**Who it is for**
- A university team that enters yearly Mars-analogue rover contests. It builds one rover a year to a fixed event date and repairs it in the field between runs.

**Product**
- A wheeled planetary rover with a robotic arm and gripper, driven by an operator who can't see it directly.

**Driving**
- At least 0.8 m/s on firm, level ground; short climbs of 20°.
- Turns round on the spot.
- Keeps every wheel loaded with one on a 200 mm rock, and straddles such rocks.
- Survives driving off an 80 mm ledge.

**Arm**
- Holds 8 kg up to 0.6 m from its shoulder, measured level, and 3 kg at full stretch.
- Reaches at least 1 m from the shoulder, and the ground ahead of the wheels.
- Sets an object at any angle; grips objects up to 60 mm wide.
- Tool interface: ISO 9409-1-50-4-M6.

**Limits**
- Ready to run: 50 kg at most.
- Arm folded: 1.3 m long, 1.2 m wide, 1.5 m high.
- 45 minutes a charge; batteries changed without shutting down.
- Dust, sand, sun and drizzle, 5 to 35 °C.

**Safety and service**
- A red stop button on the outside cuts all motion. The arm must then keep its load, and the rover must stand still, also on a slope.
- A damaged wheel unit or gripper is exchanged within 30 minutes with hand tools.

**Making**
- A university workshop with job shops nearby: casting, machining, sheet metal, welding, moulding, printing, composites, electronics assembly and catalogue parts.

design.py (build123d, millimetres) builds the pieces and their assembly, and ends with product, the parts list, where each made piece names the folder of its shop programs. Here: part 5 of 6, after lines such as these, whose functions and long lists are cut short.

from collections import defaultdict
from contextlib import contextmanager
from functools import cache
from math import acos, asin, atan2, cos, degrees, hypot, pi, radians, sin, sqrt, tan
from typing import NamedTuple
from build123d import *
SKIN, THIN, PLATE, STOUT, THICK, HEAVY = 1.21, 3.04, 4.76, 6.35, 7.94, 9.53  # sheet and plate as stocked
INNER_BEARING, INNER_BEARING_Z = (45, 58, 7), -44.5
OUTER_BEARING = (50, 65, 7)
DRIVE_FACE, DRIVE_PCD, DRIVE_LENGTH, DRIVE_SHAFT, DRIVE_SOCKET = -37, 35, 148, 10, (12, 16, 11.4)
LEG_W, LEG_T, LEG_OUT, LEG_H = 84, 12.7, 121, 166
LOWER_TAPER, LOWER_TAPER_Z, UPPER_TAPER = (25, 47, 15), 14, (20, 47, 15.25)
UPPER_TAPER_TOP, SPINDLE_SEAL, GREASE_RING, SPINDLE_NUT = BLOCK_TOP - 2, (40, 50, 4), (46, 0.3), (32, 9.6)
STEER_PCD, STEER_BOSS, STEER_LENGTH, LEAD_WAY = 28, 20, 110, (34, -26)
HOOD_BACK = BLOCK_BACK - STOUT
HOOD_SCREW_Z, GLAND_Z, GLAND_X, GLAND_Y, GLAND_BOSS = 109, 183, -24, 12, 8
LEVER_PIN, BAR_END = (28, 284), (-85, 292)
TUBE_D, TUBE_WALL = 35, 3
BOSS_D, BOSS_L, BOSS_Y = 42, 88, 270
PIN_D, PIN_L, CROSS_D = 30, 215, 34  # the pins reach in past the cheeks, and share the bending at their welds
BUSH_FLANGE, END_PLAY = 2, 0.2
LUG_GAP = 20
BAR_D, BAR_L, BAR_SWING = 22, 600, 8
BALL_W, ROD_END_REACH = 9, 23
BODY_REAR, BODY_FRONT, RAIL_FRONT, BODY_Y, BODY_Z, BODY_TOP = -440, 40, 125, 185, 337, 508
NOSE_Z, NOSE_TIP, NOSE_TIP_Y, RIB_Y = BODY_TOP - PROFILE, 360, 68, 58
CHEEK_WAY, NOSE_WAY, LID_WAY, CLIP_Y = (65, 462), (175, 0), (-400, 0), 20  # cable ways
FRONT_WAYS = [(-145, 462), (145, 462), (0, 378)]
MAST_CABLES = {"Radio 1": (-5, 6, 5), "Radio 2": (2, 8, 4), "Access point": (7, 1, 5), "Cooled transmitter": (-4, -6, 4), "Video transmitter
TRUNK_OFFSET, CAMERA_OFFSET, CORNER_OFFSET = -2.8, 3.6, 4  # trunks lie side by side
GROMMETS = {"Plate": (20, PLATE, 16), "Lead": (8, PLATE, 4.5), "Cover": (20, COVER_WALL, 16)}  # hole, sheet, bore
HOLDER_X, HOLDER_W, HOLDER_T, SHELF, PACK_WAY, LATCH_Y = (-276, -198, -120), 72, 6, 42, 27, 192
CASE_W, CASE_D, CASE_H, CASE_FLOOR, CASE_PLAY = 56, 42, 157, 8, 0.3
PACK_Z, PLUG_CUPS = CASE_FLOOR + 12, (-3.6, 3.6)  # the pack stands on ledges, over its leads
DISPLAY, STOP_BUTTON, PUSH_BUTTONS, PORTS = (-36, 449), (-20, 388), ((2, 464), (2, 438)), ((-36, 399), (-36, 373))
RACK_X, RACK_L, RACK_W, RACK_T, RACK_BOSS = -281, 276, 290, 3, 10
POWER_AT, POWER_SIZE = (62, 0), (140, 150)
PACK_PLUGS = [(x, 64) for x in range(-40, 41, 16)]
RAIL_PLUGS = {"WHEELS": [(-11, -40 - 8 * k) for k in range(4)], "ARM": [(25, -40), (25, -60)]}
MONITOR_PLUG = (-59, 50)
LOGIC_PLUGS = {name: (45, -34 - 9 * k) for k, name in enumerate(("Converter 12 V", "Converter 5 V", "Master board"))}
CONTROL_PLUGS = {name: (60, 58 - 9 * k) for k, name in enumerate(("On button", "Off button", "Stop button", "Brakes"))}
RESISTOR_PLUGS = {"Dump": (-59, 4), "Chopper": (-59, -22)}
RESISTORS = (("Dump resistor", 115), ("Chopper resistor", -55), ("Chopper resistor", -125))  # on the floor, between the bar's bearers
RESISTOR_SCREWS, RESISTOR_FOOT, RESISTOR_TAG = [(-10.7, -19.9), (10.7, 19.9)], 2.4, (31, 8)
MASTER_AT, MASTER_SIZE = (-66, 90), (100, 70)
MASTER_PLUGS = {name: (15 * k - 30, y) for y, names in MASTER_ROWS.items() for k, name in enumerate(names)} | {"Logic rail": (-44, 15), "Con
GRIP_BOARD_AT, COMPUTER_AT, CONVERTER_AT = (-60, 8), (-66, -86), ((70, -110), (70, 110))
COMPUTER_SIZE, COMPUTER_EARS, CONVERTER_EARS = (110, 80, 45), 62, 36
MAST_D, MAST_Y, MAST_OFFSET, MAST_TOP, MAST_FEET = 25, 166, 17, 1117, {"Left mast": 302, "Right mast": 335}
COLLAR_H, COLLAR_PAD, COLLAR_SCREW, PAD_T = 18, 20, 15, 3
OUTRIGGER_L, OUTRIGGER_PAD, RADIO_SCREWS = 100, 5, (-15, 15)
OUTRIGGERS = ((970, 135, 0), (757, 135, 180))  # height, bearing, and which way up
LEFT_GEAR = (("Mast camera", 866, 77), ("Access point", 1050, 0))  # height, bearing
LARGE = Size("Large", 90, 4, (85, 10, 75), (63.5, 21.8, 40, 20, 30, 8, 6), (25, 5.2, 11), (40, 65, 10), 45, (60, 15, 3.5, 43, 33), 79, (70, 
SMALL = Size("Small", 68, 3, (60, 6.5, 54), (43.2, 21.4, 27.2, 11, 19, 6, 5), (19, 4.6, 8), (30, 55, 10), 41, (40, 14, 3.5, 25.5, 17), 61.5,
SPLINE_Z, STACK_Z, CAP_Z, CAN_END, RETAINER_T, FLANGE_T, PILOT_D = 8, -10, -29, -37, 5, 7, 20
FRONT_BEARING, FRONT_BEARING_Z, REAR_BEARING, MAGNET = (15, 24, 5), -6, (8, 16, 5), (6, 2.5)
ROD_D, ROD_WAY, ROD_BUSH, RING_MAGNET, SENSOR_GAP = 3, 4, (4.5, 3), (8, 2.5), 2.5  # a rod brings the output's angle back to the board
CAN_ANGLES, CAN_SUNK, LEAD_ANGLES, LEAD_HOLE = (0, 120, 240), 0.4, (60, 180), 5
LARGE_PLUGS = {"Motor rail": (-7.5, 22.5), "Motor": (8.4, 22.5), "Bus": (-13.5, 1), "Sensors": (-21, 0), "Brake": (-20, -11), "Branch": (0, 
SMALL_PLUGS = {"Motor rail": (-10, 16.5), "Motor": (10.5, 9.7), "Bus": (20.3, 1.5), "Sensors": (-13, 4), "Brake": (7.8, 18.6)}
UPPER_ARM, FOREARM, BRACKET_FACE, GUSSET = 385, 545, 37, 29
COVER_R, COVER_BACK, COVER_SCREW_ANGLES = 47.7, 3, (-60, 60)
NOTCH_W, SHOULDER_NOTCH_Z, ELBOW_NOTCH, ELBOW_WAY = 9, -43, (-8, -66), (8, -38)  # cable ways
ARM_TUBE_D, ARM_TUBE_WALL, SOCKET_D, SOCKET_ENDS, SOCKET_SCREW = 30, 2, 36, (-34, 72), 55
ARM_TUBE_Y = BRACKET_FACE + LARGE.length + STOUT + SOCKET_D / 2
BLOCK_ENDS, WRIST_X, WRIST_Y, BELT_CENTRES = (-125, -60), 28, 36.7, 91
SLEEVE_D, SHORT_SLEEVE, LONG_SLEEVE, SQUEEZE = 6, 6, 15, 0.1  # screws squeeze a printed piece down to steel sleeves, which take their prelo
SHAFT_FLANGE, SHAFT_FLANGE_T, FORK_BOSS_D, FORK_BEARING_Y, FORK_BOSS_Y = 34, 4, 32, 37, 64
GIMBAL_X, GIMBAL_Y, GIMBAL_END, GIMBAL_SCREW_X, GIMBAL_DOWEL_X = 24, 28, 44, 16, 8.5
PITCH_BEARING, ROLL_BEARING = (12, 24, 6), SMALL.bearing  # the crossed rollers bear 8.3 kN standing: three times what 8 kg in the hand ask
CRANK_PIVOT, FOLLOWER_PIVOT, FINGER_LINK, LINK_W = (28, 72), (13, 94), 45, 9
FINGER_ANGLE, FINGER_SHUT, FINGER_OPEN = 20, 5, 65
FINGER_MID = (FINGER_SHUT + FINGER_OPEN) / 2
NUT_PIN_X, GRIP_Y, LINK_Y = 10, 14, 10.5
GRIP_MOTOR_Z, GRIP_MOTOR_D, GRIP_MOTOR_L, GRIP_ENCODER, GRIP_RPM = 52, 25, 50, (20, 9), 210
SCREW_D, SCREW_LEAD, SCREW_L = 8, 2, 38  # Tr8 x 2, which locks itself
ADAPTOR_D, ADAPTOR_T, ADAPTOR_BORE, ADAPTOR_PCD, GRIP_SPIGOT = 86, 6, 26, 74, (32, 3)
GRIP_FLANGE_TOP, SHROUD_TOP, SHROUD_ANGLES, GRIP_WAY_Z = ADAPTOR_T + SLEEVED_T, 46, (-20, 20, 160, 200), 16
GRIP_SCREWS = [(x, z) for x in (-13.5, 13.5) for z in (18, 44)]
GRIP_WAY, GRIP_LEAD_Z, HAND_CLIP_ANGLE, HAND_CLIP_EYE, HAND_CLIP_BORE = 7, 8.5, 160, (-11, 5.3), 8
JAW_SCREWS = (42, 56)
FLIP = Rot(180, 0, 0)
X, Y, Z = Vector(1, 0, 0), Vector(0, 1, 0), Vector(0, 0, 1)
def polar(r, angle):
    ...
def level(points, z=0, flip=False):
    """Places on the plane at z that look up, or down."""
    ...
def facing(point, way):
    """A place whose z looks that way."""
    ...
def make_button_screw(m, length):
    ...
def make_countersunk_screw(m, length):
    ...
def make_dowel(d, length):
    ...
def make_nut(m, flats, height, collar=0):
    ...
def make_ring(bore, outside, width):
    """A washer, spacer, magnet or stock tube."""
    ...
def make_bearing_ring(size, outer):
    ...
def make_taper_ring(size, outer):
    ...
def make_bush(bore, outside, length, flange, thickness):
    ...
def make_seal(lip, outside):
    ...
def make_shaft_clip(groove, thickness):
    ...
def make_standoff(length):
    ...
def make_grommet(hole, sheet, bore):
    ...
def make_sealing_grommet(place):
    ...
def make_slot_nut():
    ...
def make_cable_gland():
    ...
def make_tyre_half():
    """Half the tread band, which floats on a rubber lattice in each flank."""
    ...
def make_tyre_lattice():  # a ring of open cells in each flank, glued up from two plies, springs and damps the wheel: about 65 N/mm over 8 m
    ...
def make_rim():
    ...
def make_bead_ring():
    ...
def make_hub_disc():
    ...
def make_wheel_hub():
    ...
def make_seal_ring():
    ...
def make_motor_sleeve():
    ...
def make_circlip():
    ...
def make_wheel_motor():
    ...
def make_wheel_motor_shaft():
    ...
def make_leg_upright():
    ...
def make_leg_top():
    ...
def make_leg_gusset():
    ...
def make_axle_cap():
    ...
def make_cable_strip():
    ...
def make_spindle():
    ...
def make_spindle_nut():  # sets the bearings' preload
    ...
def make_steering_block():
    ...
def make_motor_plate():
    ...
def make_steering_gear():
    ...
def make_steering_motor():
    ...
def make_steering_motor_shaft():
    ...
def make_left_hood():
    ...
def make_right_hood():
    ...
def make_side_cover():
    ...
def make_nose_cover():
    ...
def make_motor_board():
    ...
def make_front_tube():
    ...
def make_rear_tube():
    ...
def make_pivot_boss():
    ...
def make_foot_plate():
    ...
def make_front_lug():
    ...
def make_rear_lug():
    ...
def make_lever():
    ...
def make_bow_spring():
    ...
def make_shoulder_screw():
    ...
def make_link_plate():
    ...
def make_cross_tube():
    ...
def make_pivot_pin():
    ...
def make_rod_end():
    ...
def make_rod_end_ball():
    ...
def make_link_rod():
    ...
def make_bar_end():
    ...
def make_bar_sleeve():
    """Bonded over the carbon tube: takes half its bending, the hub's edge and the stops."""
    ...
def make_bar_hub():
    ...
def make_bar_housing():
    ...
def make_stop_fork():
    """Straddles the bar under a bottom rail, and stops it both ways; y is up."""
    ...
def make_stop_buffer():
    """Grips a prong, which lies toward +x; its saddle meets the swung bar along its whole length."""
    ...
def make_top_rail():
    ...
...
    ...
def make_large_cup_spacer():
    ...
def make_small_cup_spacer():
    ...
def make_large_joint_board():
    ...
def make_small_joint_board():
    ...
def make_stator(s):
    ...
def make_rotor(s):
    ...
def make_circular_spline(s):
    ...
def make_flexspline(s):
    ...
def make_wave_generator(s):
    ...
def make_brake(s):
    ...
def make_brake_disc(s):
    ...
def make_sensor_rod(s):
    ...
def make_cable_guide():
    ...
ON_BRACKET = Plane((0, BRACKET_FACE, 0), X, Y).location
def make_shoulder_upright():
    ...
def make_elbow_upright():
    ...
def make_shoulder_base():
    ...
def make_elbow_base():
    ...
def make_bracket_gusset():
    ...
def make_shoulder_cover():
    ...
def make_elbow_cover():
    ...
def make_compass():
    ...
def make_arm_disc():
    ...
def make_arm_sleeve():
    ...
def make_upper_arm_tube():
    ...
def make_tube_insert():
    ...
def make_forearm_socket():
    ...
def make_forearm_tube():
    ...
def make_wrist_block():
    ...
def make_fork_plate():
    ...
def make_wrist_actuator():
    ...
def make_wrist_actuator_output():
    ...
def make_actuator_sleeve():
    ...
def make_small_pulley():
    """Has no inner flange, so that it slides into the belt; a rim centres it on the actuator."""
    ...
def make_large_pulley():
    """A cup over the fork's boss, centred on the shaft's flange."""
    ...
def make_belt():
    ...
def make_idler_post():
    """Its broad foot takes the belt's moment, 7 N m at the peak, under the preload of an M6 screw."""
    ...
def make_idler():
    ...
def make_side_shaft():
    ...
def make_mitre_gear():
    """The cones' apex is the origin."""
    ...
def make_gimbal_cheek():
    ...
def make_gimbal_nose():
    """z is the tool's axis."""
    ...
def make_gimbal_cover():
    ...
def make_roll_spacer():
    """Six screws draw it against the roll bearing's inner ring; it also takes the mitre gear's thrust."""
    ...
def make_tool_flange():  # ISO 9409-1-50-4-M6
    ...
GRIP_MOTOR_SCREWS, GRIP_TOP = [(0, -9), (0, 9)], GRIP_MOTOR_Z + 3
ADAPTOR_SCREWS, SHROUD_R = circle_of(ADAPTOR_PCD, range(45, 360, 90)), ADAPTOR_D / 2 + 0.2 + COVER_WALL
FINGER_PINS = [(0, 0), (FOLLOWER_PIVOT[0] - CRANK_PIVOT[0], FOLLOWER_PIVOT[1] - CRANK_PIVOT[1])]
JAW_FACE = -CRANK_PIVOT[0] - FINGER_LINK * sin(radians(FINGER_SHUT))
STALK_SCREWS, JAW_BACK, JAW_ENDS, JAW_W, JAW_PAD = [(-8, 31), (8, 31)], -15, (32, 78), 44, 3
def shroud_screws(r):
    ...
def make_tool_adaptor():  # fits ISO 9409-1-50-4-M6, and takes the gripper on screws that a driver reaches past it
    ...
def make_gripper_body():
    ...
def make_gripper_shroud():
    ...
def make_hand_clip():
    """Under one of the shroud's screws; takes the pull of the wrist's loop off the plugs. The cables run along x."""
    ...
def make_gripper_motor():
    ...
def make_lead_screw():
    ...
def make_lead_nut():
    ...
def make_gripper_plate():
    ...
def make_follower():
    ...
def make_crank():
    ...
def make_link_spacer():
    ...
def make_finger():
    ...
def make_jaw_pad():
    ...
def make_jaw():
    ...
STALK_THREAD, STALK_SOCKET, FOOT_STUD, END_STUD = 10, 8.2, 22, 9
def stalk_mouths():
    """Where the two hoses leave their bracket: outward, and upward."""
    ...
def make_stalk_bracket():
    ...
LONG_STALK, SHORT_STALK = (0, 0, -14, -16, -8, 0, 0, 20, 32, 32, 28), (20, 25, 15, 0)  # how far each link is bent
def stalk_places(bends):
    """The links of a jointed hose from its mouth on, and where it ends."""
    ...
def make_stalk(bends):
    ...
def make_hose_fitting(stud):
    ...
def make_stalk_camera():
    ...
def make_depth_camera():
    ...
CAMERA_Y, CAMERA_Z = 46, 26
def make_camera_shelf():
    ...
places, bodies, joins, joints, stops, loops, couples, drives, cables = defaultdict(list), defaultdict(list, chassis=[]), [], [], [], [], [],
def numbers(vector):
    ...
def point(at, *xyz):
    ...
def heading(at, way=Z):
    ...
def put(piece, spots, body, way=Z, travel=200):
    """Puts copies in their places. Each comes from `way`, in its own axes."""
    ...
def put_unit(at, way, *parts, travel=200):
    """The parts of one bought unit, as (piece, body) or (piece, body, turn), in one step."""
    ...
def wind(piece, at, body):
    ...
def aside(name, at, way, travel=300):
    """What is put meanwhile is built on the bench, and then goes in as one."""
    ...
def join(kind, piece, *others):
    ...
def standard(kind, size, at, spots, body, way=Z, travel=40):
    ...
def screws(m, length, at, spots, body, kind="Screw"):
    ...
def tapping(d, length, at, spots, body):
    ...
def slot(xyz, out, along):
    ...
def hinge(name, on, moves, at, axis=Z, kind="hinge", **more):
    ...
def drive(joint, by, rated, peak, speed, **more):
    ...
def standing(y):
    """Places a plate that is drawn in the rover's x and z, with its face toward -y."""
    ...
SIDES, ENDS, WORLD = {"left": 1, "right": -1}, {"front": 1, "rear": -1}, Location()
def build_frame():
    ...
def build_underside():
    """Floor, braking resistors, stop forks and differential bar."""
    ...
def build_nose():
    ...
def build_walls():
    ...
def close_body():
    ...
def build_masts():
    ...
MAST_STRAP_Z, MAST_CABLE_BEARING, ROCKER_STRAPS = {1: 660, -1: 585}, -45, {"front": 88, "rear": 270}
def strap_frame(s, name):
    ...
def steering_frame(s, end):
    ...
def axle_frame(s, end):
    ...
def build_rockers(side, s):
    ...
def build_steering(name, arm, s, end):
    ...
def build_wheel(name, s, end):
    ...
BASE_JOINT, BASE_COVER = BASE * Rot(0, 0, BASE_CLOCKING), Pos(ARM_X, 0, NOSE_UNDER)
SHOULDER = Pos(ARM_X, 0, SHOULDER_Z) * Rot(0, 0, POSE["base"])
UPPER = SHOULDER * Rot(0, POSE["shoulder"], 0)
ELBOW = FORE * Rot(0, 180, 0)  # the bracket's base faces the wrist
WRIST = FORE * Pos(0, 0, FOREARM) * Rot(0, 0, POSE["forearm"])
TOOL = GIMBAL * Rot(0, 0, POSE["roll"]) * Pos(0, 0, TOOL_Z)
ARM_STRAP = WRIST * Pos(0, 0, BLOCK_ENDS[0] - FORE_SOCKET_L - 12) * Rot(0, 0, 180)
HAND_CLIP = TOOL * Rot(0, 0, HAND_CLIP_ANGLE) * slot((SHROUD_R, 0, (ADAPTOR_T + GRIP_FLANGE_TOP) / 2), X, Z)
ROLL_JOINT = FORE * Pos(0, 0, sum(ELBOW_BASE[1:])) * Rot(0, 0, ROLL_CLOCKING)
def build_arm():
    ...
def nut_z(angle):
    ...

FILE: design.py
def build_gripper():
    motor_at, nut_at, out = TOOL * Pos(0, 0, GRIP_MOTOR_Z), TOOL * Pos(0, 0, nut_z(FINGER_ANGLE)), GRIP_Y + THIN
    put("Gripper body", TOOL, "hand")
    motor = put_unit(motor_at, -Z, ("Gripper motor", "hand"), ("Lead screw", "lead screw"))
    screws(3, 8, TOOL, level(GRIP_MOTOR_SCREWS, GRIP_TOP), "hand", "Countersunk screw")
    put("Screw sleeve", [TOOL * spot for spot in level(ADAPTOR_SCREWS, ADAPTOR_T)], "hand", Z, 20)
    with aside("lead nut", TOOL, Z, 40):
        nut = put("Lead nut", nut_at, "lead nut")
        join("press", nut, *standard("Dowel", "3x26", nut_at, [facing((x, -13, 0), Y) for x in (-NUT_PIN_X, NUT_PIN_X)], "lead nut"))
    plates, pins = [], []
    for side, turn in (("upper", 180), ("lower", 0)):
        flank = TOOL * Rot(0, 0, turn) * standing(0)
        tip = Pos(*CRANK_PIVOT) * Rot(0, 0, -FINGER_ANGLE) * Pos(0, FINGER_LINK) * Rot(0, 0, FINGER_ANGLE)
        finger = f"{side} finger"
        for piece, pivot, hole in (("Crank", CRANK_PIVOT, FINGER_PINS[0]), ("Follower", FOLLOWER_PIVOT, FINGER_PINS[1])):
            body, at = f"{side} {piece.lower()}", flank * Pos(*pivot) * Rot(0, 0, -FINGER_ANGLE)
            links = [put(piece, at * Pos(0, 0, -LINK_Y - THIN), body, -Z, 20)]
            put("Link spacer", at, body, Z, 40)
            pin = standard("Dowel", "4x28", flank * tip * Pos(*hole), [Pos(0, 0, -14)], body)[0]
            pins.append((at, body, piece, pin, links))
        with aside(finger, flank, Z, 40):
            put("Finger", flank * tip, finger)
            join("glue", put("Jaw", flank * tip, finger, -X), put("Jaw pad", flank * tip * slot((JAW_FACE, sum(JAW_ENDS) / 2, 0), X, -Z), finger, -Z))
            tapping(2.9, 13, flank * tip, [facing((JAW_BACK + 4, y, 0), X) for y in JAW_SCREWS], finger)
        for at, body, piece, pin, links in pins[-2:]:
            join("press", pin, *links, put(piece, at * Pos(0, 0, LINK_Y), body, Z, 20))
            hinge(body, "hand", body, at, -Z)
        hinge(finger, f"{side} crank", finger, flank * tip)
        loops.append({"between": [finger, f"{side} follower"], "at": point(flank * tip, *FINGER_PINS[1]), "axis": heading(flank)})
        slot_at = flank * Pos(*CRANK_PIVOT) * Rot(0, 0, FINGER_MID - FINGER_ANGLE)
        loops.append({"between": [f"{side} crank", "lead nut"], "type": "slot", "at": point(flank, NUT_PIN_X, nut_z(FINGER_ANGLE)), "axis": heading(flank), "along": heading(slot_at, X)})
    for turn in (0, 180):
        flank = TOOL * Rot(0, 0, turn) * standing(-GRIP_Y)
        plates.append(put("Gripper plate", flank, "hand", Z, 20))
        tapping(2.9, 9.5, flank, level(GRIP_SCREWS, THIN), "hand")
    for at, *_ in pins:
        join("press", standard("Dowel", "4x35", at, [Pos(0, 0, -17.5)], "hand")[0], *plates)
    hinge("grip", "hand", "lead nut", nut_at, kind="slide", range=[round(nut_z(a) - nut_z(FINGER_ANGLE), 2) for a in (FINGER_SHUT, FINGER_OPEN)])
    hinge("lead screw", "hand", "lead screw", motor_at)
    couples.append({"follows": "lead screw", "drive": "grip", "ratio": -360 / SCREW_LEAD, "between": [motor[1], nut]})
    drive("grip", motor, 740, 900, GRIP_RPM * SCREW_LEAD / 60)  # 3 s from open to shut; its board sets the force by the current

    with aside("stalks", TOOL, -Y, 20):
        put("Stalk bracket", TOOL, "hand")
        for hose, bends, mouth in zip(("Long stalk", "Short stalk"), (LONG_STALK, SHORT_STALK), stalk_mouths()):
            at = TOOL * mouth
            tip = at * stalk_places(bends)[-1] * Pos(0, 0, 12)
            foot, links, head = put("Hose foot", at, "hand"), put(hose, at, "hand"), put("Hose end", tip * FLIP, "hand", -Z)
            join("press", links, foot, head)
            put("Stalk camera", tip, "hand")
    screws(3, 8, TOOL, [facing((x, -out - 5, z), -Y) for x, z in STALK_SCREWS], "hand")
    put("Camera shelf", TOOL, "hand", Y)
    screws(3, 8, TOOL, [facing((x, out + 5, z), Y) for x, z in STALK_SCREWS], "hand")
    put("Depth camera", TOOL * Pos(0, CAMERA_Y, CAMERA_Z), "hand", Y)
    screws(3, 8, TOOL, level([(-15, CAMERA_Y), (15, CAMERA_Y)], CAMERA_Z - 4, True), "hand")
    put("Gripper shroud", TOOL, "hand", -Z, 60)
    put("Hand clip", HAND_CLIP, "hand", Z, 20)
    tapping(2.9, 9.5, TOOL, [at * Pos(0, 0, SKIN * (angle == HAND_CLIP_ANGLE)) for at, angle in zip(shroud_screws(SHROUD_R), SHROUD_ANGLES)], "hand")


def build_rover():
    build_frame()
    build_underside()
    build_nose()
    build_walls()
    wheels = []
    for side, s in SIDES.items():
        build_rockers(side, s)
        for name, end in ENDS.items():
            corner, arm = f"{side} {name}", f"{side} {name} arm"
            build_steering(corner, arm, s, end)
            wheels.append(build_wheel(corner, s, end))
            join("tie", wind("Rocker strap", strap_frame(s, name), arm), f"{name.title()} tube-{1 if s > 0 else 2}")
    build_arm()
    build_masts()
    close_body()
    return wheels


# ================================================================ cables
GREY_CABLE, WHITE_CABLE, RED_CABLE, BLACK_CABLE = "#b9b7b0 plastic", "#eeeeea plastic", "#b8281e plastic", "black rubber"
ARM_FORK, BASE_FORK = (-120, -14, 400), (135, 0, 394)  # where bus, brake and gripper leads join the arm's trunk, and the base joint's leave it
WRIST_LOOP = ((-58, 22, -108, (-0.6, -0.8)), (-66, 64, -72, (-0.9, 0.4)), (-48, 96, -24, (-0.4, 0.9)), (-42, 114, 24, (0, 1)), (-76, 124, 56, (0, 1)), (-110, 110, 30, (-0.4, 0.9)), (-90, 72, -14, (-0.8, 0.5)), (-62, 24, -26, (-1, 0)))  # 530 from strap to clip, for all of pitch and twist; with the way in which its two cables lie side by side
LEG_LOOP = ((14, 146, 182), (44, 206, 144), (34, 198, 82), (2, 140, 50))  # 345 long: still slack when the leg stands at its stop pin


def on(body, at, *points):
    """Points of a cable's way in the frame `at`: (x, y, z), or (x, y, z, heading)."""
    return [(body, (at * Pos(*p[:3])).position, Vector(heading(at, p[3])) if len(p) > 3 else None) for p in points]


def cable(d, finish, *stretches):
    way, through = sum(stretches, []), []
    for k, (body, spot, along) in enumerate(way):
        if along is None:
            along = sum(((b[1] - a[1]).normalized() for a, b in zip(way[max(k - 1, 0):k + 1], way[max(k, 1):k + 2])), Vector())
        through.append([body, numbers(spot), numbers(along.normalized())])
    cables.append({"d": d, "finish": finish, "through": through})


def in_strap(body, at, d, way=Z, bundle=STRAP_LOOP, beside=0):
    return on(body, at, *[(d / 2 + bundle, beside, z * way.Z, way) for z in (-7, 7)])


def plug_on(unit, x, y, way=Z):
    """A plug on one of the units in the rack."""
    return on("chassis", Pos(RACK_X, 0, BODY_Z + RACK_BOSS) * Pos(*unit), (x, y, 14, way))


def master_plug(name, way=Z):
    return plug_on(MASTER_AT, *MASTER_PLUGS[name], way)


def computer_port(x, way=Y):
    return on("chassis", Pos(RACK_X, 0, BODY_Z) * Pos(*COMPUTER_AT), (x, COMPUTER_SIZE[1] / 2, 34, way))

def lay_corner_cables(side, s):
    for k, (name, end) in enumerate(ENDS.items()):
        arm, leg, hand, at = f"{side} {name} arm", f"{side} {name} leg", s * end, steering_frame(s, end)
        (x, z), wall = (CHEEK_WAY[0], CHEEK_WAY[1] - CORNER_OFFSET * end), s * FRONT_WAYS[1][0]
        arch_ = [(70, s * 232, 472), (98, s * 266, 494), (134, s * 294, 476)] if end > 0 else [(54, s * 226, 486), (8, s * 262, 484), (-62, s * 290, 424)]
        fork = on("chassis", WORLD, (-170, s * 50, 440 - 6 * end, X))
        cable(3, BLACK_CABLE, master_plug(f"{side} {name}"), on("chassis", WORLD, (-290, 75 + s * 15, 430 - 6 * end)), fork)
        cable(7, GREY_CABLE, plug_on(POWER_AT, *RAIL_PLUGS["WHEELS"][2 * k + (s < 0)]), fork, on("chassis", WORLD, (-20, wall, z, X), (BODY_FRONT + 1, wall, z, X), (x, s * (BODY_Y - 14), z, s * Y), (x, s * (BODY_Y + 8), z, s * Y), *arch_),
              in_strap(arm, strap_frame(s, name), TUBE_D), on(arm, at, (-158, -hand * 14, 135), (HOOD_BACK - 36, hand * GLAND_Y, GLAND_Z, X), (HOOD_BACK + 7, hand * GLAND_Y, GLAND_Z, X), (-27, hand * 16, 160, -Z)))
        cable(3, BLACK_CABLE, on(arm, at, (-36, hand * GLAND_Y, GLAND_Z - 4, -hand * Y), (-30, -hand * 8, 176), (-27, -hand * 16, 160, -Z)))
        cable(7, GREY_CABLE, on(arm, at, (32, 15, 160, Z), (14, hand * 4, 184), (GLAND_X, hand * 40, GLAND_Z, hand * Y), (GLAND_X, hand * 80, GLAND_Z, hand * Y), *[(-24 - end * x, hand * y, z) for x, y, z in LEG_LOOP]),
              on(leg, axle_frame(s, end), *[(0, y, LEG_OUT - 4.3, -Y) for y in (LEG_H + 6, DRIVE_SOCKET[1] / 2)]))
        cable(3, BLACK_CABLE, on(arm, at, (32, -17, 158, Z), (45, -24, 168), (52, -32, 152, -Z), (43, -30, 137), (*LEAD_WAY, 122, -Z), (*LEAD_WAY, 40, -Z), (45, -13, 18)))
    for k, x in enumerate(HOLDER_X):
        wall, z, plug = s * (BODY_Y + SKIN), BODY_Z + PACK_WAY, PACK_PLUGS[2 * k + (s < 0)]
        for pole, colour in ((-1.7, RED_CABLE), (1.7, BLACK_CABLE)):  # minus on the plugs' chamfered side
            cable(3, colour, on("chassis", Pos(-s * pole, 0), (x, wall + s * CASE_Z, BODY_Z + SHELF - 12, -Z), (x, wall + s * 17, z - 7), (x, wall + s * 2, z, -s * Y), (x, s * 160, z + 2, -s * Y), (x / 2 - 100, s * 110, 410)), plug_on(POWER_AT, plug[0], plug[1] + 2 * pole, -Z))
    cable(3, BLACK_CABLE, on("chassis", WORLD, (DISPLAY[0], s * (BODY_Y - 9), DISPLAY[1], -s * Y), (-160, s * 90, 460)), master_plug(f"{side} display", -Z))


def lay_body_cables():
    rack = Pos(RACK_X, 0, BODY_Z + RACK_BOSS)
    for name, (x, z), length, d in zip(CONTROL_PLUGS, (*PUSH_BUTTONS, STOP_BUTTON), (24, 24, 47), (2.5, 3, 5)):
        cable(d, BLACK_CABLE, on("chassis", WORLD, (x, BODY_Y + SKIN - length, z, -Y), (x - 40, 100, z), (-140, CONTROL_PLUGS[name][1] + 6, 395)), plug_on(POWER_AT, *CONTROL_PLUGS[name], -Z))
    cable(2.5, BLACK_CABLE, plug_on(POWER_AT, *MONITOR_PLUG), on("chassis", WORLD, (-295, 62, 405), (-345, 100, 405)), master_plug("Power board", -Z))
    cable(3, BLACK_CABLE, plug_on(POWER_AT, *CONTROL_PLUGS["Brakes"]), on("chassis", Pos(0, TRUNK_OFFSET), (-162, 20, 392), (-145, -8, 401), (*ARM_FORK, X)))
    for piece, y in RESISTORS:
        x, plug_y = RESISTOR_PLUGS[piece.split()[0]]
        for end, colour in ((1, RED_CABLE), (-1, BLACK_CABLE)):
            tag = y + end * (RESISTOR_TAG[0] - 1)
            cable(2.5, colour, plug_on(POWER_AT, x + 2.5 * end, plug_y), on("chassis", WORLD, (-240, tag / 4, 392), (-125, tag * 0.9, 388), (BAR_END[0], tag, BODY_Z + RESISTOR_TAG[1] + 1, -Z)))
    data, payload = (on("chassis", WORLD, (x, 24 - BODY_Y - SKIN, z, Y), (-150, -100, 420 + 8 * k)) for k, (x, z) in enumerate(PORTS))
    cable(3, BLACK_CABLE, data, on("chassis", WORLD, (RACK_X + COMPUTER_AT[0] + COMPUTER_SIZE[0] / 2, COMPUTER_AT[1], BODY_Z + 34, -X)))
    cable(3, BLACK_CABLE, payload, plug_on(GRIP_BOARD_AT, 36, -16, -Z))
    cable(3, BLACK_CABLE, master_plug("Gripper"), on("chassis", WORLD, (-380, 55, 400)), plug_on(GRIP_BOARD_AT, -27, -16, -Z))
    for plug in (master_plug("Arm"), plug_on(GRIP_BOARD_AT, 36, 16)):
        cable(3, BLACK_CABLE, plug, on("chassis", Pos(0, TRUNK_OFFSET), (-230, 20, 415), (*ARM_FORK, X)))
    for at in places["Pack plug"]:
        for pole, colour in zip(PLUG_CUPS, (RED_CABLE, BLACK_CABLE)):
            cable(3, colour, on("chassis", at, (pole, 0, CASE_FLOOR + 4, Z), (pole, 0, PACK_Z, Z)))
    for name, (x, y) in zip(LOGIC_PLUGS, CONVERTER_AT):
        cable(4, BLACK_CABLE, plug_on(POWER_AT, *LOGIC_PLUGS[name]), on("chassis", rack, (x + 30, y * 0.7, 56), (x + 20, y, 24, -Z)))
        cable(4, BLACK_CABLE, on("chassis", rack, (x - 20, y, 24, Z), (0, (y + 60) / 2, 66), (-90, MASTER_AT[1] + MASTER_PLUGS[name][1], 50)), master_plug(name, -Z))
    cable(4, BLACK_CABLE, plug_on(POWER_AT, *LOGIC_PLUGS["Master board"]), on("chassis", WORLD, (-250, 30, 425), (-370, 105, 405)), master_plug("Logic rail", -Z))
    cable(4, BLACK_CABLE, plug_on(POWER_AT, *RAIL_PLUGS["ARM"][1]), on("chassis", WORLD, (-270, -10, 405)), plug_on(GRIP_BOARD_AT, -27, 16, -Z))
    for name, x in (("Computer link", 10), ("Computer", 25)):
        cable(3, BLACK_CABLE, master_plug(name), on("chassis", rack, (COMPUTER_AT[0] + x, 40, 62)), computer_port(x, -Y))


def lay_mast_cables():
    def through_lid(name):
        x, y, _ = MAST_CABLES[name]
        return on("chassis", Pos(LID_WAY[0] + x, LID_WAY[1] + y, BODY_TOP), (0, 0, 6, -Z), (0, 0, -22, -Z))

    def home(plug):
        return through_lid(plug) + master_plug(plug, -Z)

    left, right = (Pos(BODY_REAR - MAST_OFFSET, s * MAST_Y) for s in (1, -1))
    down = {s: in_strap("chassis", mast * Pos(0, 0, MAST_STRAP_Z[s]) * Rot(0, 0, MAST_CABLE_BEARING), MAST_D, -Z) for s, mast in ((1, left), (-1, right))}
    radios = left * Rot(0, 0, OUTRIGGERS[0][1])
    cable(5, GREY_CABLE, on("chassis", radios, (OUTRIGGER_L + 11, 0, 866, -X), (50, 22, 852), (-14, 28, 800), (-32, 8, 752)), down[1], on("chassis", left, (48, -70, 575)), home("Radio 1"))
    cable(4, GREY_CABLE, on("chassis", radios, (OUTRIGGER_L + 11, 0, 836, -X), (60, -18, 790), (0, -26, 720), (-26, -12, 650)), on("chassis", left, (54, -72, 584)), home("Radio 2"))
    cable(5, WHITE_CABLE, on("chassis", left, (COLLAR_PAD + 13, 0, 980, -Z), (38, -12, 850), (56, -80, 730), (62, -140, 600)), through_lid("Access point"), computer_port(-35, -Y))
    cable(3, WHITE_CABLE, through_lid("Access point")[1:], master_plug("Access point", -Z))
    cable(4, GREY_CABLE, on("chassis", right, (0, -COLLAR_PAD - 25, 842, -Z), (-4, -40, 790), (-30, -34, 700), (0, -28, 630)), down[-1], on("chassis", right, (34, 0, 530), (52, 100, 535)), home("Cooled transmitter"))
    cable(3, GREY_CABLE, on("chassis", right, (-30, 30, 950, -Z), (-6, 30, 915), (26, 12, 860), (28, 18, 700), (36, 40, 580), (54, 130, 545)), home("Video transmitter"))
    cable(2, BLACK_CABLE, on("chassis", right, (COLLAR_PAD + 13, 0, 1072, -Z), (24, -8, 1030), (20, -9, 900), (20, -8, 700), (30, 20, 590), (56, 120, 556)), home("Small camera"))
    cable(2, BLACK_CABLE, on("chassis", left * Rot(0, 0, LEFT_GEAR[0][2]), (COLLAR_PAD + 27, 0, 909, -Z), (30, -14, 840), (10, -22, 700)), on("chassis", left, (30, -30, 610), (56, -120, 560)), home("Mast camera"))


def under(size, plug, way=Z):
    """A plug that hangs under a joint's board."""
    return *(LARGE_PLUGS if size is LARGE else SMALL_PLUGS)[plug], CAN_END - size.standoff - 7, way


def lying(plug):
    """The way into a plug that faces +y at a large board's edge."""
    return [(LARGE_PLUGS[plug][0], LARGE.board_d / 2 + y, CAN_END - LARGE.standoff - 4.5, -Y) for y in (3, -5)]


def lay_joint_leads(size, at, body):
    """Phases, sensors and brake, round the board's edge."""
    board, edge = CAN_END - size.standoff, size.board_d / 2

    def round_edge(d, angle):
        return (*polar(edge - 3, angle), board + 6), (*polar(edge + d / 2 + 0.6, angle), board - 0.8, -Z), (*polar(edge - 4, angle), board - 7.5)

    phases, sensors = ([(*way, z, -Z) for z in (CAP_Z + 0.4, CAN_END - 3)] for way in lead_ways(size))
    if size is LARGE:
        cable(3.8, BLACK_CABLE, on(body, at, *phases, *round_edge(3.8, 52)[:2], (17, 41, board - 6), *lying("Motor")))  # three cores of 1 mm2
    else:
        cable(2.5, BLACK_CABLE, on(body, at, *phases, *round_edge(2.5, 48), under(size, "Motor")))
    cable(2.5, BLACK_CABLE, on(body, at, *sensors, *round_edge(2.5, 172), under(size, "Sensors")))
    angle = 208 if size is LARGE else 70
    cable(1.5, BLACK_CABLE, on(body, at, (*polar(size.brake[0] / 2, angle), CAN_END - 7), *round_edge(1.5, angle), under(size, "Brake")))


def arm_way(k):
    """The way of a trunk that lies k off the middle: to the base, through the shoulder, into the elbow, to the wrist, and to the hand."""
    way_x, (notch_x, notch_z) = COVER_R + 1, ELBOW_NOTCH
    return (on("chassis", Pos(0, k), (*ARM_FORK, X), (BODY_FRONT - 10, *FRONT_WAYS[2], X), (BODY_FRONT + 40, *FRONT_WAYS[2], X), (*BASE_FORK, X + Z)),
            on("chassis", Pos(0, k), (*NOSE_WAY, 460, Z), (*NOSE_WAY, NOSE_Z + 6, Z), (152, 22, 560), (128, 34, 590), (104, 18, 562), (136, -18, 522), (186, -30, 540))
            + on("shoulder", SHOULDER * Pos(0, -COVER_BACK, SHOULDER_NOTCH_Z - 5 + k), (-way_x - 12, 0, 0, X), (10 - way_x, 0, 0, X)),
            on("shoulder", SHOULDER * Pos(0, 0, k), (way_x + 8, -COVER_BACK, SHOULDER_NOTCH_Z - 5, X), (96, 16, -62), (100, 68, -96), (60, 116, -114))
            + on("upper arm", UPPER * Pos(0, ARM_TUBE_Y + k), (0, 0, -84), (0, 0, -40, Z), (0, 0, UPPER_ARM + 32, Z), (24, 6, UPPER_ARM + 56, X), (62, 14, UPPER_ARM + 8))
            + on("elbow", ELBOW * Pos(0, 0, k), (50, 116, -92), (66, 62, -80), (way_x + 24, 24, -46), (way_x - 2, *ELBOW_WAY, -X), (33, -4, -42, -Y)),
            on("elbow", ELBOW * Pos(0, 0, k), (24, -22, -54), (4, -30, notch_z + 1), (notch_x, -40, notch_z - 5, -Y), (notch_x, -64, -88), (2, -80, -135), (34, -70, -190), (56, -28, -250), (38, 0, -310))  # slack for half a turn of the forearm each way
            + in_strap("forearm", ARM_STRAP, ARM_TUBE_D, Z, ARM_LOOP, k) + on("forearm", WRIST * Pos(0, -k), (-38, 0, -136, Z)),
            on("forearm", WRIST, *[(x + k * out[0], y + k * out[1], z) for x, y, z, out in WRIST_LOOP])
            + on("hand", HAND_CLIP * Pos(0, HAND_CLIP_EYE[0] + (-2.5 if k < 0 else 1.5), HAND_CLIP_EYE[1]), (-8, 0, 0, X), (8, 0, 0, X)))


def lay_arm_cables():
    shoulder, elbow = SHOULDER * ON_BRACKET, ELBOW * ON_BRACKET
    for size, at, body in ((LARGE, BASE_JOINT, "chassis"), (LARGE, shoulder, "shoulder"), (LARGE, elbow, "elbow"), (SMALL, ROLL_JOINT, "elbow")):
        lay_joint_leads(size, at, body)

    to_base, to_shoulder, to_elbow, to_wrist, to_hand = arm_way(TRUNK_OFFSET)
    cable(7, GREY_CABLE, plug_on(POWER_AT, *RAIL_PLUGS["ARM"][0]), to_base, to_shoulder, to_elbow)  # two cores of 2.5 mm2, the bus, and the brakes' and the gripper's cores
    into_base = to_base[-1:] + on("chassis", BASE_COVER * BASE_WAY, (0, 0, 12, -Z), (0, 0, -6, -Z))
    for body, at, fork in (("chassis", BASE_JOINT, into_base), ("shoulder", shoulder, to_shoulder[-1:] + on("shoulder", SHOULDER, (-22, -16, -52))), ("elbow", elbow, to_elbow[-1:] + on("elbow", ELBOW, (24, -22, -49), (6, -33, -52)))):
        cable(4, BLACK_CABLE, fork, on(body, at, *lying("Motor rail")))
        cable(2.5, BLACK_CABLE, fork, on(body, at, (-18, 34, -69), (-17, 14, -74), under(LARGE, "Bus")))
    cable(6, BLACK_CABLE, to_elbow[-1:], to_wrist)
    branch = on("elbow", elbow, under(LARGE, "Branch", -Z), (-3, -6, -77), (-14, 16, -76), (-22, 30, -68))
    cable(3, BLACK_CABLE, branch, on("elbow", ELBOW, (-18, -28, -52)), to_wrist[2:])
    cable(3, BLACK_CABLE, branch, on("elbow", ELBOW, (-21, -21, -30), (-12, -20, -27)), on("elbow", ROLL_JOINT, under(SMALL, "Motor rail")))
    y, z = SMALL_PLUGS["Bus"][1], CAN_END - SMALL.standoff - 3.8  # this plug lies, and faces away from the elbow's motor
    cable(2.5, BLACK_CABLE, to_elbow[-1:], on("elbow", ROLL_JOINT, (37, y + 9, z + 3), (34, y + 2, z), (SMALL.board_d / 2 - 1.5, y, z, -X)))
    for s in (1, -1):
        cable(3, BLACK_CABLE, to_wrist[-1:], on("forearm", WRIST, (-44, s, -106), (-WRIST_X - 3, 1.6 * s, -BELT_CENTRES, X), (-16, 1.6 * s, -BELT_CENTRES, X), (0, 6 * s, -BELT_CENTRES, s * Y)))
    cable(3, BLACK_CABLE, to_wrist[-1:], to_hand, on("hand", TOOL, (-60, 4, 36), (-76, 1, 32), (-70, 0, GRIP_WAY_Z + 1), (-SHROUD_R - 2, 0, GRIP_WAY_Z, X), (-30, 0, GRIP_WAY_Z - 0.5), (-GRIP_ENCODER[0] / 2, 0, GRIP_LEAD_Z, X)))

    to_base, to_shoulder, *onward = arm_way(CAMERA_OFFSET)
    hand = on("hand", TOOL, (-50, 16, 36))
    cable(5, BLACK_CABLE, computer_port(-10), on("chassis", WORLD, (-335, -15, 400), (-230, -8, 420)), to_base, to_shoulder, *onward, hand)
    cable(2.5, BLACK_CABLE, master_plug("Arm cameras"), on("chassis", WORLD, (-320, 40, 412), (-220, 5, 426)), to_base[:1])
    cable(2, BLACK_CABLE, on("shoulder", SHOULDER, (-22.5, 17, COVER_R + 6, -X), (-50, 10, 30), (-68, 0, -24)), to_shoulder[-2:-1])  # compass
    cable(3, BLACK_CABLE, hand, on("hand", TOOL, (-42, 38, 50), (-21, CAMERA_Y, CAMERA_Z + 20, X)))
    for bends, mouth in zip((LONG_STALK, SHORT_STALK), stalk_mouths()):
        beside = [(link * Pos(0, 13, 0)).position for link in stalk_places(bends)]
        cable(2, "#27308c plastic", hand, on("hand", TOOL, (-52, 8, 54), (-48, -22, 56), (-36, -52, 58)), on("hand", TOOL * mouth, *map(tuple, beside[1::2] + [(stalk_places(bends)[-1] * Pos(0, 13.5, 26)).position])))


def lay_cables():
    for side, s in SIDES.items():
        lay_corner_cables(side, s)
    lay_body_cables()
    lay_mast_cables()
    lay_arm_cables()


def joint_named(name):
    return next(joint for joint in joints if joint["name"] == name)


def arm_at(*values):
    return dict(zip(("base", "shoulder", "elbow", "forearm", "pitch", "twist", "grip"), values))


def depth_of(joint):
    return 0 if joint["on"] == "chassis" else 1 + depth_of(next(j for j in joints if j["moves"] == joint["on"]))


if __name__ == "__main__":
    wheels = build_rover()
    lay_cables()
    assembly = Compound(children=[
        *[at * make_bottom_rail() for at in places["Bottom rail"]],  # Bottom rail
        *[at * make_cross_member() for at in places["Cross member"]],  # Cross member
        *[at * make_post() for at in places["Post"]],  # Post
        *[at * make_top_rail() for at in places["Top rail"]],  # Top rail
        *[at * make_front_wall() for at in places["Front wall"]],  # Front wall
        *[at * make_floor() for at in places["Floor"]],  # Floor
        *[at * make_bar_housing() for at in places["Bar housing"]],  # Bar housing
        *[at * make_stop_fork() for at in places["Stop fork"]],  # Stop fork
        *[at * make_stop_buffer() for at in places["Stop buffer"]],  # Stop buffer
        *[at * make_bar_hub() for at in places["Bar hub"]],  # Bar hub
        *[at * make_bar_sleeve() for at in places["Bar sleeve"]],  # Bar sleeve
        *[at * make_bar_end() for at in places["Bar end"]],  # Bar end
        *[at * make_nose_plate() for at in places["Nose plate"]],  # Nose plate
        *[at * make_nose_rib() for at in places["Nose rib"]],  # Nose rib
        *[at * make_cheek() for at in places["Cheek"]],  # Cheek
        *[at * make_cross_tube() for at in places["Cross tube"]],  # Cross tube
        *[at * make_pivot_pin() for at in places["Pivot pin"]],  # Pivot pin
        *[at * make_shield() for at in places["Shield"]],  # Shield
        *[at * make_rack() for at in places["Rack"]],  # Rack
        *[at * make_power_board() for at in places["Power board"]],  # Power board
        *[at * make_master_board() for at in places["Master board"]],  # Master board
        *[at * make_motor_board() for at in places["Motor board"]],  # Motor board
        *[at * make_left_wall() for at in places["Left wall"]],  # Left wall
        *[at * make_pack_holder() for at in places["Pack holder"]],  # Pack holder
        *[at * make_mast_clamp() for at in places["Mast clamp"]],  # Mast clamp
        *[at * make_right_wall() for at in places["Right wall"]],  # Right wall
        *[at * make_rear_wall() for at in places["Rear wall"]],  # Rear wall
        *[at * make_plate_frame() for at in places["Plate frame"]],  # Plate frame
        *[at * make_name_plate() for at in places["Name plate"]],  # Name plate
        *[at * make_pivot_boss() for at in places["Pivot boss"]],  # Pivot boss
        *[at * make_front_tube() for at in places["Front tube"]],  # Front tube
        *[at * make_foot_plate() for at in places["Foot plate"]],  # Foot plate
        *[at * make_front_lug() for at in places["Front lug"]],  # Front lug
        *[at * make_rear_tube() for at in places["Rear tube"]],  # Rear tube
        *[at * make_rear_lug() for at in places["Rear lug"]],  # Rear lug
        *[at * make_lever() for at in places["Lever"]],  # Lever
        *[at * make_link_plate() for at in places["Link plate"]],  # Link plate
        *[at * make_bow_spring() for at in places["Bow spring"]],  # Bow spring
        *[at * make_link_rod() for at in places["Link rod"]],  # Link rod
        *[at * make_steering_block() for at in places["Steering block"]],  # Steering block
        *[at * make_spindle() for at in places["Spindle"]],  # Spindle
        *[at * make_motor_plate() for at in places["Motor plate"]],  # Motor plate
        *[at * make_steering_gear() for at in places["Steering gear"]],  # Steering gear
        *[at * make_leg_top() for at in places["Leg top"]],  # Leg top
        *[at * make_leg_upright() for at in places["Leg upright"]],  # Leg upright
        *[at * make_leg_gusset() for at in places["Leg gusset"]],  # Leg gusset
        *[at * make_side_cover() for at in places["Side cover"]],  # Side cover
        *[at * make_nose_cover() for at in places["Nose cover"]],  # Nose cover
        *[at * make_left_hood() for at in places["Left hood"]],  # Left hood
        *[at * make_motor_sleeve() for at in places["Motor sleeve"]],  # Motor sleeve
        *[at * make_seal_ring() for at in places["Seal ring"]],  # Seal ring
        *[at * make_wheel_hub() for at in places["Wheel hub"]],  # Wheel hub
        *[at * make_rim() for at in places["Rim"]],  # Rim
        *[at * make_tyre_half() for at in places["Tyre half"]],  # Tyre half
        *[at * make_tyre_lattice() for at in places["Tyre lattice"]],  # Tyre lattice
        *[at * make_bead_ring() for at in places["Bead ring"]],  # Bead ring
        *[at * make_hub_disc() for at in places["Hub disc"]],  # Hub disc
        *[at * make_axle_cap() for at in places["Axle cap"]],  # Axle cap
        *[at * make_cable_strip() for at in places["Cable strip"]],  # Cable strip
        *[at * make_right_hood() for at in places["Right hood"]],  # Right hood
        *[at * make_arm_plate() for at in places["Arm plate"]],  # Arm plate
        *[at * make_large_gear_housing() for at in places["Large gear housing"]],  # Large gear housing
        *[at * make_large_retainer() for at in places["Large retainer"]],  # Large retainer
        *[at * make_large_output_hub() for at in places["Large output hub"]],  # Large output hub
        *[at * make_large_cup_spacer() for at in places["Large cup spacer"]],  # Large cup spacer
        *[at * make_large_motor_housing() for at in places["Large motor housing"]],  # Large motor housing
        *[at * make_large_rotor_shaft() for at in places["Large rotor shaft"]],  # Large rotor shaft
        *[at * make_large_motor_cap() for at in places["Large motor cap"]],  # Large motor cap
        *[at * make_large_joint_board() for at in places["Large joint board"]],  # Large joint board
        *[at * make_cable_guide() for at in places["Cable guide"]],  # Cable guide
        *[at * make_base_cover() for at in places["Base cover"]],  # Base cover
        *[at * make_shoulder_base() for at in places["Shoulder base"]],  # Shoulder base
        *[at * make_shoulder_upright() for at in places["Shoulder upright"]],  # Shoulder upright
        *[at * make_bracket_gusset() for at in places["Bracket gusset"]],  # Bracket gusset
        *[at * make_shoulder_cover() for at in places["Shoulder cover"]],  # Shoulder cover
        *[at * make_upper_arm_tube() for at in places["Upper arm tube"]],  # Upper arm tube
        *[at * make_arm_sleeve() for at in places["Arm sleeve"]],  # Arm sleeve
        *[at * make_arm_disc() for at in places["Arm disc"]],  # Arm disc
        *[at * make_elbow_base() for at in places["Elbow base"]],  # Elbow base
        *[at * make_elbow_upright() for at in places["Elbow upright"]],  # Elbow upright
        *[at * make_small_gear_housing() for at in places["Small gear housing"]],  # Small gear housing
        *[at * make_small_retainer() for at in places["Small retainer"]],  # Small retainer
        *[at * make_small_output_hub() for at in places["Small output hub"]],  # Small output hub
        *[at * make_small_cup_spacer() for at in places["Small cup spacer"]],  # Small cup spacer
        *[at * make_small_motor_housing() for at in places["Small motor housing"]],  # Small motor housing
        *[at * make_small_rotor_shaft() for at in places["Small rotor shaft"]],  # Small rotor shaft
        *[at * make_small_motor_cap() for at in places["Small motor cap"]],  # Small motor cap
        *[at * make_small_joint_board() for at in places["Small joint board"]],  # Small joint board
        *[at * make_elbow_cover() for at in places["Elbow cover"]],  # Elbow cover
        *[at * make_forearm_tube() for at in places["Forearm tube"]],  # Forearm tube
        *[at * make_forearm_socket() for at in places["Forearm socket"]],  # Forearm socket
        *[at * make_gimbal_nose() for at in places["Gimbal nose"]],  # Gimbal nose
        *[at * make_gimbal_cover() for at in places["Gimbal cover"]],  # Gimbal cover
        *[at * make_tool_flange() for at in places["Tool flange"]],  # Tool flange
        *[at * make_gimbal_cheek() for at in places["Gimbal cheek"]],  # Gimbal cheek
        *[at * make_fork_plate() for at in places["Fork plate"]],  # Fork plate
        *[at * make_large_pulley() for at in places["Large pulley"]],  # Large pulley
        *[at * make_side_shaft() for at in places["Side shaft"]],  # Side shaft
        *[at * make_wrist_block() for at in places["Wrist block"]],  # Wrist block
        *[at * make_actuator_sleeve() for at in places["Actuator sleeve"]],  # Actuator sleeve

        *[at * make_small_pulley() for at in places["Small pulley"]],  # Small pulley
        *[at * make_idler_post() for at in places["Idler post"]],  # Idler post
        *[at * make_idler() for at in places["Idler"]],  # Idler
        *[at * make_tool_adaptor() for at in places["Tool adaptor"]],  # Tool adaptor
        *[at * make_gripper_body() for at in places["Gripper body"]],  # Gripper body
        *[at * make_lead_nut() for at in places["Lead nut"]],  # Lead nut
        *[at * make_crank() for at in places["Crank"]],  # Crank
        *[at * make_link_spacer() for at in places["Link spacer"]],  # Link spacer
        *[at * make_follower() for at in places["Follower"]],  # Follower
        *[at * make_finger() for at in places["Finger"]],  # Finger
        *[at * make_jaw() for at in places["Jaw"]],  # Jaw
        *[at * make_jaw_pad() for at in places["Jaw pad"]],  # Jaw pad
        *[at * make_gripper_plate() for at in places["Gripper plate"]],  # Gripper plate
        *[at * make_stalk_bracket() for at in places["Stalk bracket"]],  # Stalk bracket
        *[at * make_camera_shelf() for at in places["Camera shelf"]],  # Camera shelf
        *[at * make_gripper_shroud() for at in places["Gripper shroud"]],  # Gripper shroud
        *[at * make_hand_clip() for at in places["Hand clip"]],  # Hand clip
        *[at * make_outrigger() for at in places["Outrigger"]],  # Outrigger
        *[at * make_collar() for at in places["Collar"]],  # Collar
        *[at * make_lid() for at in places["Lid"]],  # Lid
        *[at * make_pack_case() for at in places["Pack case"]],  # Pack case
        *[at * make_case_lid() for at in places["Case lid"]],  # Case lid
        *[at * make_slot_nut() for at in places["Slot nut"]],  # Slot nut
        *[at * make_sealing_grommet("Wall") for at in places["Wall grommet"]],  # Wall grommet
        *[at * make_sealing_grommet("Trunk") for at in places["Trunk grommet"]],  # Trunk grommet
        *[at * make_resistor() for at in places["Dump resistor"]],  # Dump resistor
        *[at * make_resistor() for at in places["Chopper resistor"]],  # Chopper resistor
        *[at * make_bush(15, 17, 12, 23, 1) for at in places["Bar bush"]],  # Bar bush
        *[at * make_ring(BAR_D - 4, BAR_D, BAR_L) for at in places["Carbon bar"]],  # Carbon bar
        *[at * make_ring(6.4, 18, 1.6) for at in places["Large washer M6"]],  # Large washer M6
        *[at * make_grommet(*GROMMETS["Plate"]) for at in places["Plate grommet"]],  # Plate grommet
        *[at * make_computer() for at in places["Computer"]],  # Computer
        *[at * make_converter() for at in places["Converter 12 V"]],  # Converter 12 V
        *[at * make_converter() for at in places["Converter 5 V"]],  # Converter 5 V
        *[at * make_display() for at in places["Display"]],  # Display
        *[at * make_push_button() for at in places["On button"]],  # On button
        *[at * make_nut(16, 19, 3) for at in places["Nut M16x1"]],  # Nut M16x1
        *[at * make_push_button() for at in places["Off button"]],  # Off button
        *[at * make_stop_button() for at in places["Stop button"]],  # Stop button
        *[at * make_nut(22, 27, 5) for at in places["Nut M22x1"]],  # Nut M22x1
        *[at * make_pack_socket() for at in places["Pack socket"]],  # Pack socket
        *[at * make_panel_socket() for at in places["Panel socket"]],  # Panel socket
        *[at * make_bush(PIN_D, CROSS_D, 26, BOSS_D, BUSH_FLANGE) for at in places["Rocker bush"]],  # Rocker bush
        *[at * make_shoulder_screw() for at in places["Shoulder screw"]],  # Shoulder screw
        *[at * make_ring(8.1, 14, 0.48) for at in places["Shim"]],  # Shim
        *[at * make_rod_end() for at in places["Rod end"]],  # Rod end
        *[at * make_rod_end_ball() for at in places["Rod end ball"]],  # Rod end ball
        *[at * make_ring(6.2, 9, (LUG_GAP - BALL_W) / 2) for at in places["Lever spacer"]],  # Lever spacer
        *[at * make_taper_ring(LOWER_TAPER, True) for at in places["Taper bearing 25 cup"]],  # Taper bearing 25 cup
        *[at * make_taper_ring(LOWER_TAPER, False) for at in places["Taper bearing 25 cone"]],  # Taper bearing 25 cone
        *[at * make_taper_ring(UPPER_TAPER, True) for at in places["Taper bearing 20 cup"]],  # Taper bearing 20 cup
        *[at * make_taper_ring(UPPER_TAPER, False) for at in places["Taper bearing 20 cone"]],  # Taper bearing 20 cone
        *[at * make_spindle_nut() for at in places["Spindle nut"]],  # Spindle nut
        *[at * make_seal(*SPINDLE_SEAL[:2]) for at in places["Spindle seal"]],  # Spindle seal
        *[at * make_ring(20.05, *GREASE_RING) for at in places["Grease ring"]],  # Grease ring
        *[at * make_grommet(*GROMMETS["Lead"]) for at in places["Lead grommet"]],  # Lead grommet
        *[at * make_steering_motor() for at in places["Steering motor"]],  # Steering motor
        *[at * make_steering_motor_shaft() for at in places["Steering motor shaft"]],  # Steering motor shaft
        *[at * make_ring(0, *MAGNET) for at in places["Magnet"]],  # Magnet
        *[at * make_standoff(25) for at in places["Standoff 25"]],  # Standoff 25
        *[at * make_cable_gland() for at in places["Cable gland"]],  # Cable gland
        *[at * make_nut(16, 20, 4) for at in places["Gland nut"]],  # Gland nut
        *[at * make_wheel_motor() for at in places["Wheel motor"]],  # Wheel motor
        *[at * make_wheel_motor_shaft() for at in places["Wheel motor shaft"]],  # Wheel motor shaft
        *[at * make_bearing_ring(OUTER_BEARING, True) for at in places["Ball bearing 50x65x7 outer"]],  # Ball bearing 50x65x7 outer
        *[at * make_bearing_ring(OUTER_BEARING, False) for at in places["Ball bearing 50x65x7 inner"]],  # Ball bearing 50x65x7 inner
        *[at * make_circlip() for at in places["Circlip"]],  # Circlip
        *[at * make_bearing_ring(INNER_BEARING, True) for at in places["Ball bearing 45x58x7 outer"]],  # Ball bearing 45x58x7 outer
        *[at * make_bearing_ring(INNER_BEARING, False) for at in places["Ball bearing 45x58x7 inner"]],  # Ball bearing 45x58x7 inner
        *[at * make_strap(TUBE_D) for at in places["Rocker strap"]],  # Rocker strap
        *[at * make_bearing_ring(LARGE.bearing, True) for at in places["Large roller bearing outer"]],  # Large roller bearing outer
        *[at * make_bearing_ring(LARGE.bearing, False) for at in places["Large roller bearing inner"]],  # Large roller bearing inner
        *[at * make_seal(*LARGE.seal) for at in places["Large seal"]],  # Large seal
        *[at * make_flexspline(LARGE) for at in places["Large flexspline"]],  # Large flexspline
        *[at * make_circular_spline(LARGE) for at in places["Large circular spline"]],  # Large circular spline
        *[at * make_bearing_ring(FRONT_BEARING, True) for at in places["Ball bearing 15x24x5 outer"]],  # Ball bearing 15x24x5 outer
        *[at * make_bearing_ring(FRONT_BEARING, False) for at in places["Ball bearing 15x24x5 inner"]],  # Ball bearing 15x24x5 inner
        *[at * make_stator(LARGE) for at in places["Large stator"]],  # Large stator
        *[at * make_rotor(LARGE) for at in places["Large rotor"]],  # Large rotor
        *[at * make_bearing_ring(REAR_BEARING, True) for at in places["Ball bearing 8x16x5 outer"]],  # Ball bearing 8x16x5 outer
        *[at * make_bearing_ring(REAR_BEARING, False) for at in places["Ball bearing 8x16x5 inner"]],  # Ball bearing 8x16x5 inner
        *[at * make_ring(4, LEAD_HOLE + 0.2, CAP_Z - CAN_END) for at in places["Lead bush"]],  # Lead bush
        *[at * make_wave_generator(LARGE) for at in places["Large wave generator"]],  # Large wave generator
        *[at * make_ring(4.3, 12, 1) for at in places["Large washer M4"]],  # Large washer M4
        *[at * make_brake(LARGE) for at in places["Brake"]],  # Brake
        *[at * make_brake_disc(LARGE) for at in places["Brake disc"]],  # Brake disc
        *[at * make_shaft_clip(*LARGE.clip) for at in places["Large shaft clip"]],  # Large shaft clip
        *[at * make_sensor_rod(LARGE) for at in places["Large sensor rod"]],  # Large sensor rod
        *[at * make_ring(ROD_D + 0.05, *ROD_BUSH) for at in places["Rod bush"]],  # Rod bush
        *[at * make_ring(ROD_D + 0.05, *RING_MAGNET) for at in places["Ring magnet"]],  # Ring magnet
        *[at * make_grommet(*GROMMETS["Cover"]) for at in places["Cover grommet"]],  # Cover grommet
        *[at * make_compass() for at in places["Compass"]],  # Compass
        *[at * make_tube_insert() for at in places["Tube insert"]],  # Tube insert
        *[at * make_bearing_ring(SMALL.bearing, True) for at in places["Small roller bearing outer"]],  # Small roller bearing outer
        *[at * make_bearing_ring(SMALL.bearing, False) for at in places["Small roller bearing inner"]],  # Small roller bearing inner
        *[at * make_seal(*SMALL.seal) for at in places["Small seal"]],  # Small seal
        *[at * make_flexspline(SMALL) for at in places["Small flexspline"]],  # Small flexspline
        *[at * make_circular_spline(SMALL) for at in places["Small circular spline"]],  # Small circular spline
        *[at * make_stator(SMALL) for at in places["Small stator"]],  # Small stator
        *[at * make_rotor(SMALL) for at in places["Small rotor"]],  # Small rotor
        *[at * make_wave_generator(SMALL) for at in places["Small wave generator"]],  # Small wave generator
        *[at * make_shaft_clip(*SMALL.clip) for at in places["Small shaft clip"]],  # Small shaft clip
        *[at * make_sensor_rod(SMALL) for at in places["Small sensor rod"]],  # Small sensor rod
        *[at * make_brake(SMALL) for at in places["Small brake"]],  # Small brake
        *[at * make_brake_disc(SMALL) for at in places["Small brake disc"]],  # Small brake disc
        *[at * make_bearing_ring(ROLL_BEARING, True) for at in places["Roll bearing outer"]],  # Roll bearing outer
        *[at * make_bearing_ring(ROLL_BEARING, False) for at in places["Roll bearing inner"]],  # Roll bearing inner
        *[at * make_roll_spacer() for at in places["Roll spacer"]],  # Roll spacer
        *[at * make_mitre_gear() for at in places["Mitre gear"]],  # Mitre gear
        *[at * make_bearing_ring(PITCH_BEARING, True) for at in places["Ball bearing 12x24x6 outer"]],  # Ball bearing 12x24x6 outer
        *[at * make_bearing_ring(PITCH_BEARING, False) for at in places["Ball bearing 12x24x6 inner"]],  # Ball bearing 12x24x6 inner
        *[at * make_ring(12.05, 15, FORK_BEARING_Y - GIMBAL_Y - PITCH_BEARING[2] - 0.04) for at in places["Pitch spacer"]],  # Pitch spacer
        *[at * make_ring(12.05, 15, FORK_BOSS_Y - FORK_BEARING_Y - 2 * PITCH_BEARING[2] - 0.04) for at in places["Fork spacer"]],  # Fork spacer
        *[at * make_wrist_actuator() for at in places["Wrist actuator"]],  # Wrist actuator
        *[at * make_wrist_actuator_output() for at in places["Wrist actuator output"]],  # Wrist actuator output
        *[at * make_belt() for at in places["Belt"]],  # Belt
        *[at * make_strap(ARM_TUBE_D, ARM_LOOP) for at in places["Arm strap"]],  # Arm strap
        *[at * make_gripper_motor() for at in places["Gripper motor"]],  # Gripper motor
        *[at * make_lead_screw() for at in places["Lead screw"]],  # Lead screw
        *[at * make_ring(4.2, SLEEVE_D, SHORT_SLEEVE) for at in places["Screw sleeve"]],  # Screw sleeve
        *[at * make_ring(4.2, SLEEVE_D, LONG_SLEEVE) for at in places["Pulley sleeve"]],  # Pulley sleeve
        *[at * make_hose_fitting(FOOT_STUD) for at in places["Hose foot"]],  # Hose foot
        *[at * make_stalk(LONG_STALK) for at in places["Long stalk"]],  # Long stalk
        *[at * make_hose_fitting(END_STUD) for at in places["Hose end"]],  # Hose end
        *[at * make_stalk_camera() for at in places["Stalk camera"]],  # Stalk camera
        *[at * make_stalk(SHORT_STALK) for at in places["Short stalk"]],  # Short stalk
        *[at * make_depth_camera() for at in places["Depth camera"]],  # Depth camera
        *[at * make_ring(MAST_D - 3, MAST_D, MAST_TOP - MAST_FEET["Left mast"]) for at in places["Left mast"]],  # Left mast
        *[at * make_radio() for at in places["Radio"]],  # Radio
        *[at * make_mast_camera() for at in places["Mast camera"]],  # Mast camera
        *[at * make_access_point() for at in places["Access point"]],  # Access point
        *[at * make_strap(MAST_D) for at in places["Mast strap"]],  # Mast strap
        *[at * make_ring(MAST_D - 3, MAST_D, MAST_TOP - MAST_FEET["Right mast"]) for at in places["Right mast"]],  # Right mast
        *[at * make_action_camera() for at in places["Action camera"]],  # Action camera
        *[at * make_cooled_transmitter() for at in places["Cooled transmitter"]],  # Cooled transmitter
        *[at * make_video_transmitter() for at in places["Video transmitter"]],  # Video transmitter
        *[at * make_small_camera() for at in places["Small camera"]],  # Small camera
        *[at * make_cable_clip() for at in places["Cable clip"]],  # Cable clip
        *[at * make_sealing_grommet("Lid") for at in places["Lid grommet"]],  # Lid grommet
        *[at * make_pack_plug() for at in places["Pack plug"]],  # Pack plug
        *[at * make_pack() for at in places["Pack"]],  # Pack
        *[at * make_button_screw(3, 10) for at in places["Button screw M3x10"]],  # Button screw M3x10
        *[at * make_button_screw(3, 25) for at in places["Button screw M3x25"]],  # Button screw M3x25
        *[at * make_button_screw(3, 6) for at in places["Button screw M3x6"]],  # Button screw M3x6
        *[at * make_button_screw(3, 8) for at in places["Button screw M3x8"]],  # Button screw M3x8
        *[at * make_button_screw(4, 10) for at in places["Button screw M4x10"]],  # Button screw M4x10
        *[at * make_button_screw(4, 6) for at in places["Button screw M4x6"]],  # Button screw M4x6
        *[at * make_button_screw(4, 8) for at in places["Button screw M4x8"]],  # Button screw M4x8
        *[at * make_button_screw(5, 12) for at in places["Button screw M5x12"]],  # Button screw M5x12
        *[at * make_button_screw(8, 16) for at in places["Button screw M8x16"]],  # Button screw M8x16
        *[at * make_countersunk_screw(3, 12) for at in places["Countersunk screw M3x12"]],  # Countersunk screw M3x12
        *[at * make_countersunk_screw(3, 8) for at in places["Countersunk screw M3x8"]],  # Countersunk screw M3x8
        *[at * make_countersunk_screw(4, 16) for at in places["Countersunk screw M4x16"]],  # Countersunk screw M4x16
        *[at * make_countersunk_screw(6, 12) for at in places["Countersunk screw M6x12"]],  # Countersunk screw M6x12
        *[at * make_dowel(3, 12) for at in places["Dowel 3x12"]],  # Dowel 3x12
        *[at * make_dowel(3, 20) for at in places["Dowel 3x20"]],  # Dowel 3x20
        *[at * make_dowel(3, 26) for at in places["Dowel 3x26"]],  # Dowel 3x26
        *[at * make_dowel(4, 12) for at in places["Dowel 4x12"]],  # Dowel 4x12
        *[at * make_dowel(4, 20) for at in places["Dowel 4x20"]],  # Dowel 4x20
        *[at * make_dowel(4, 24) for at in places["Dowel 4x24"]],  # Dowel 4x24
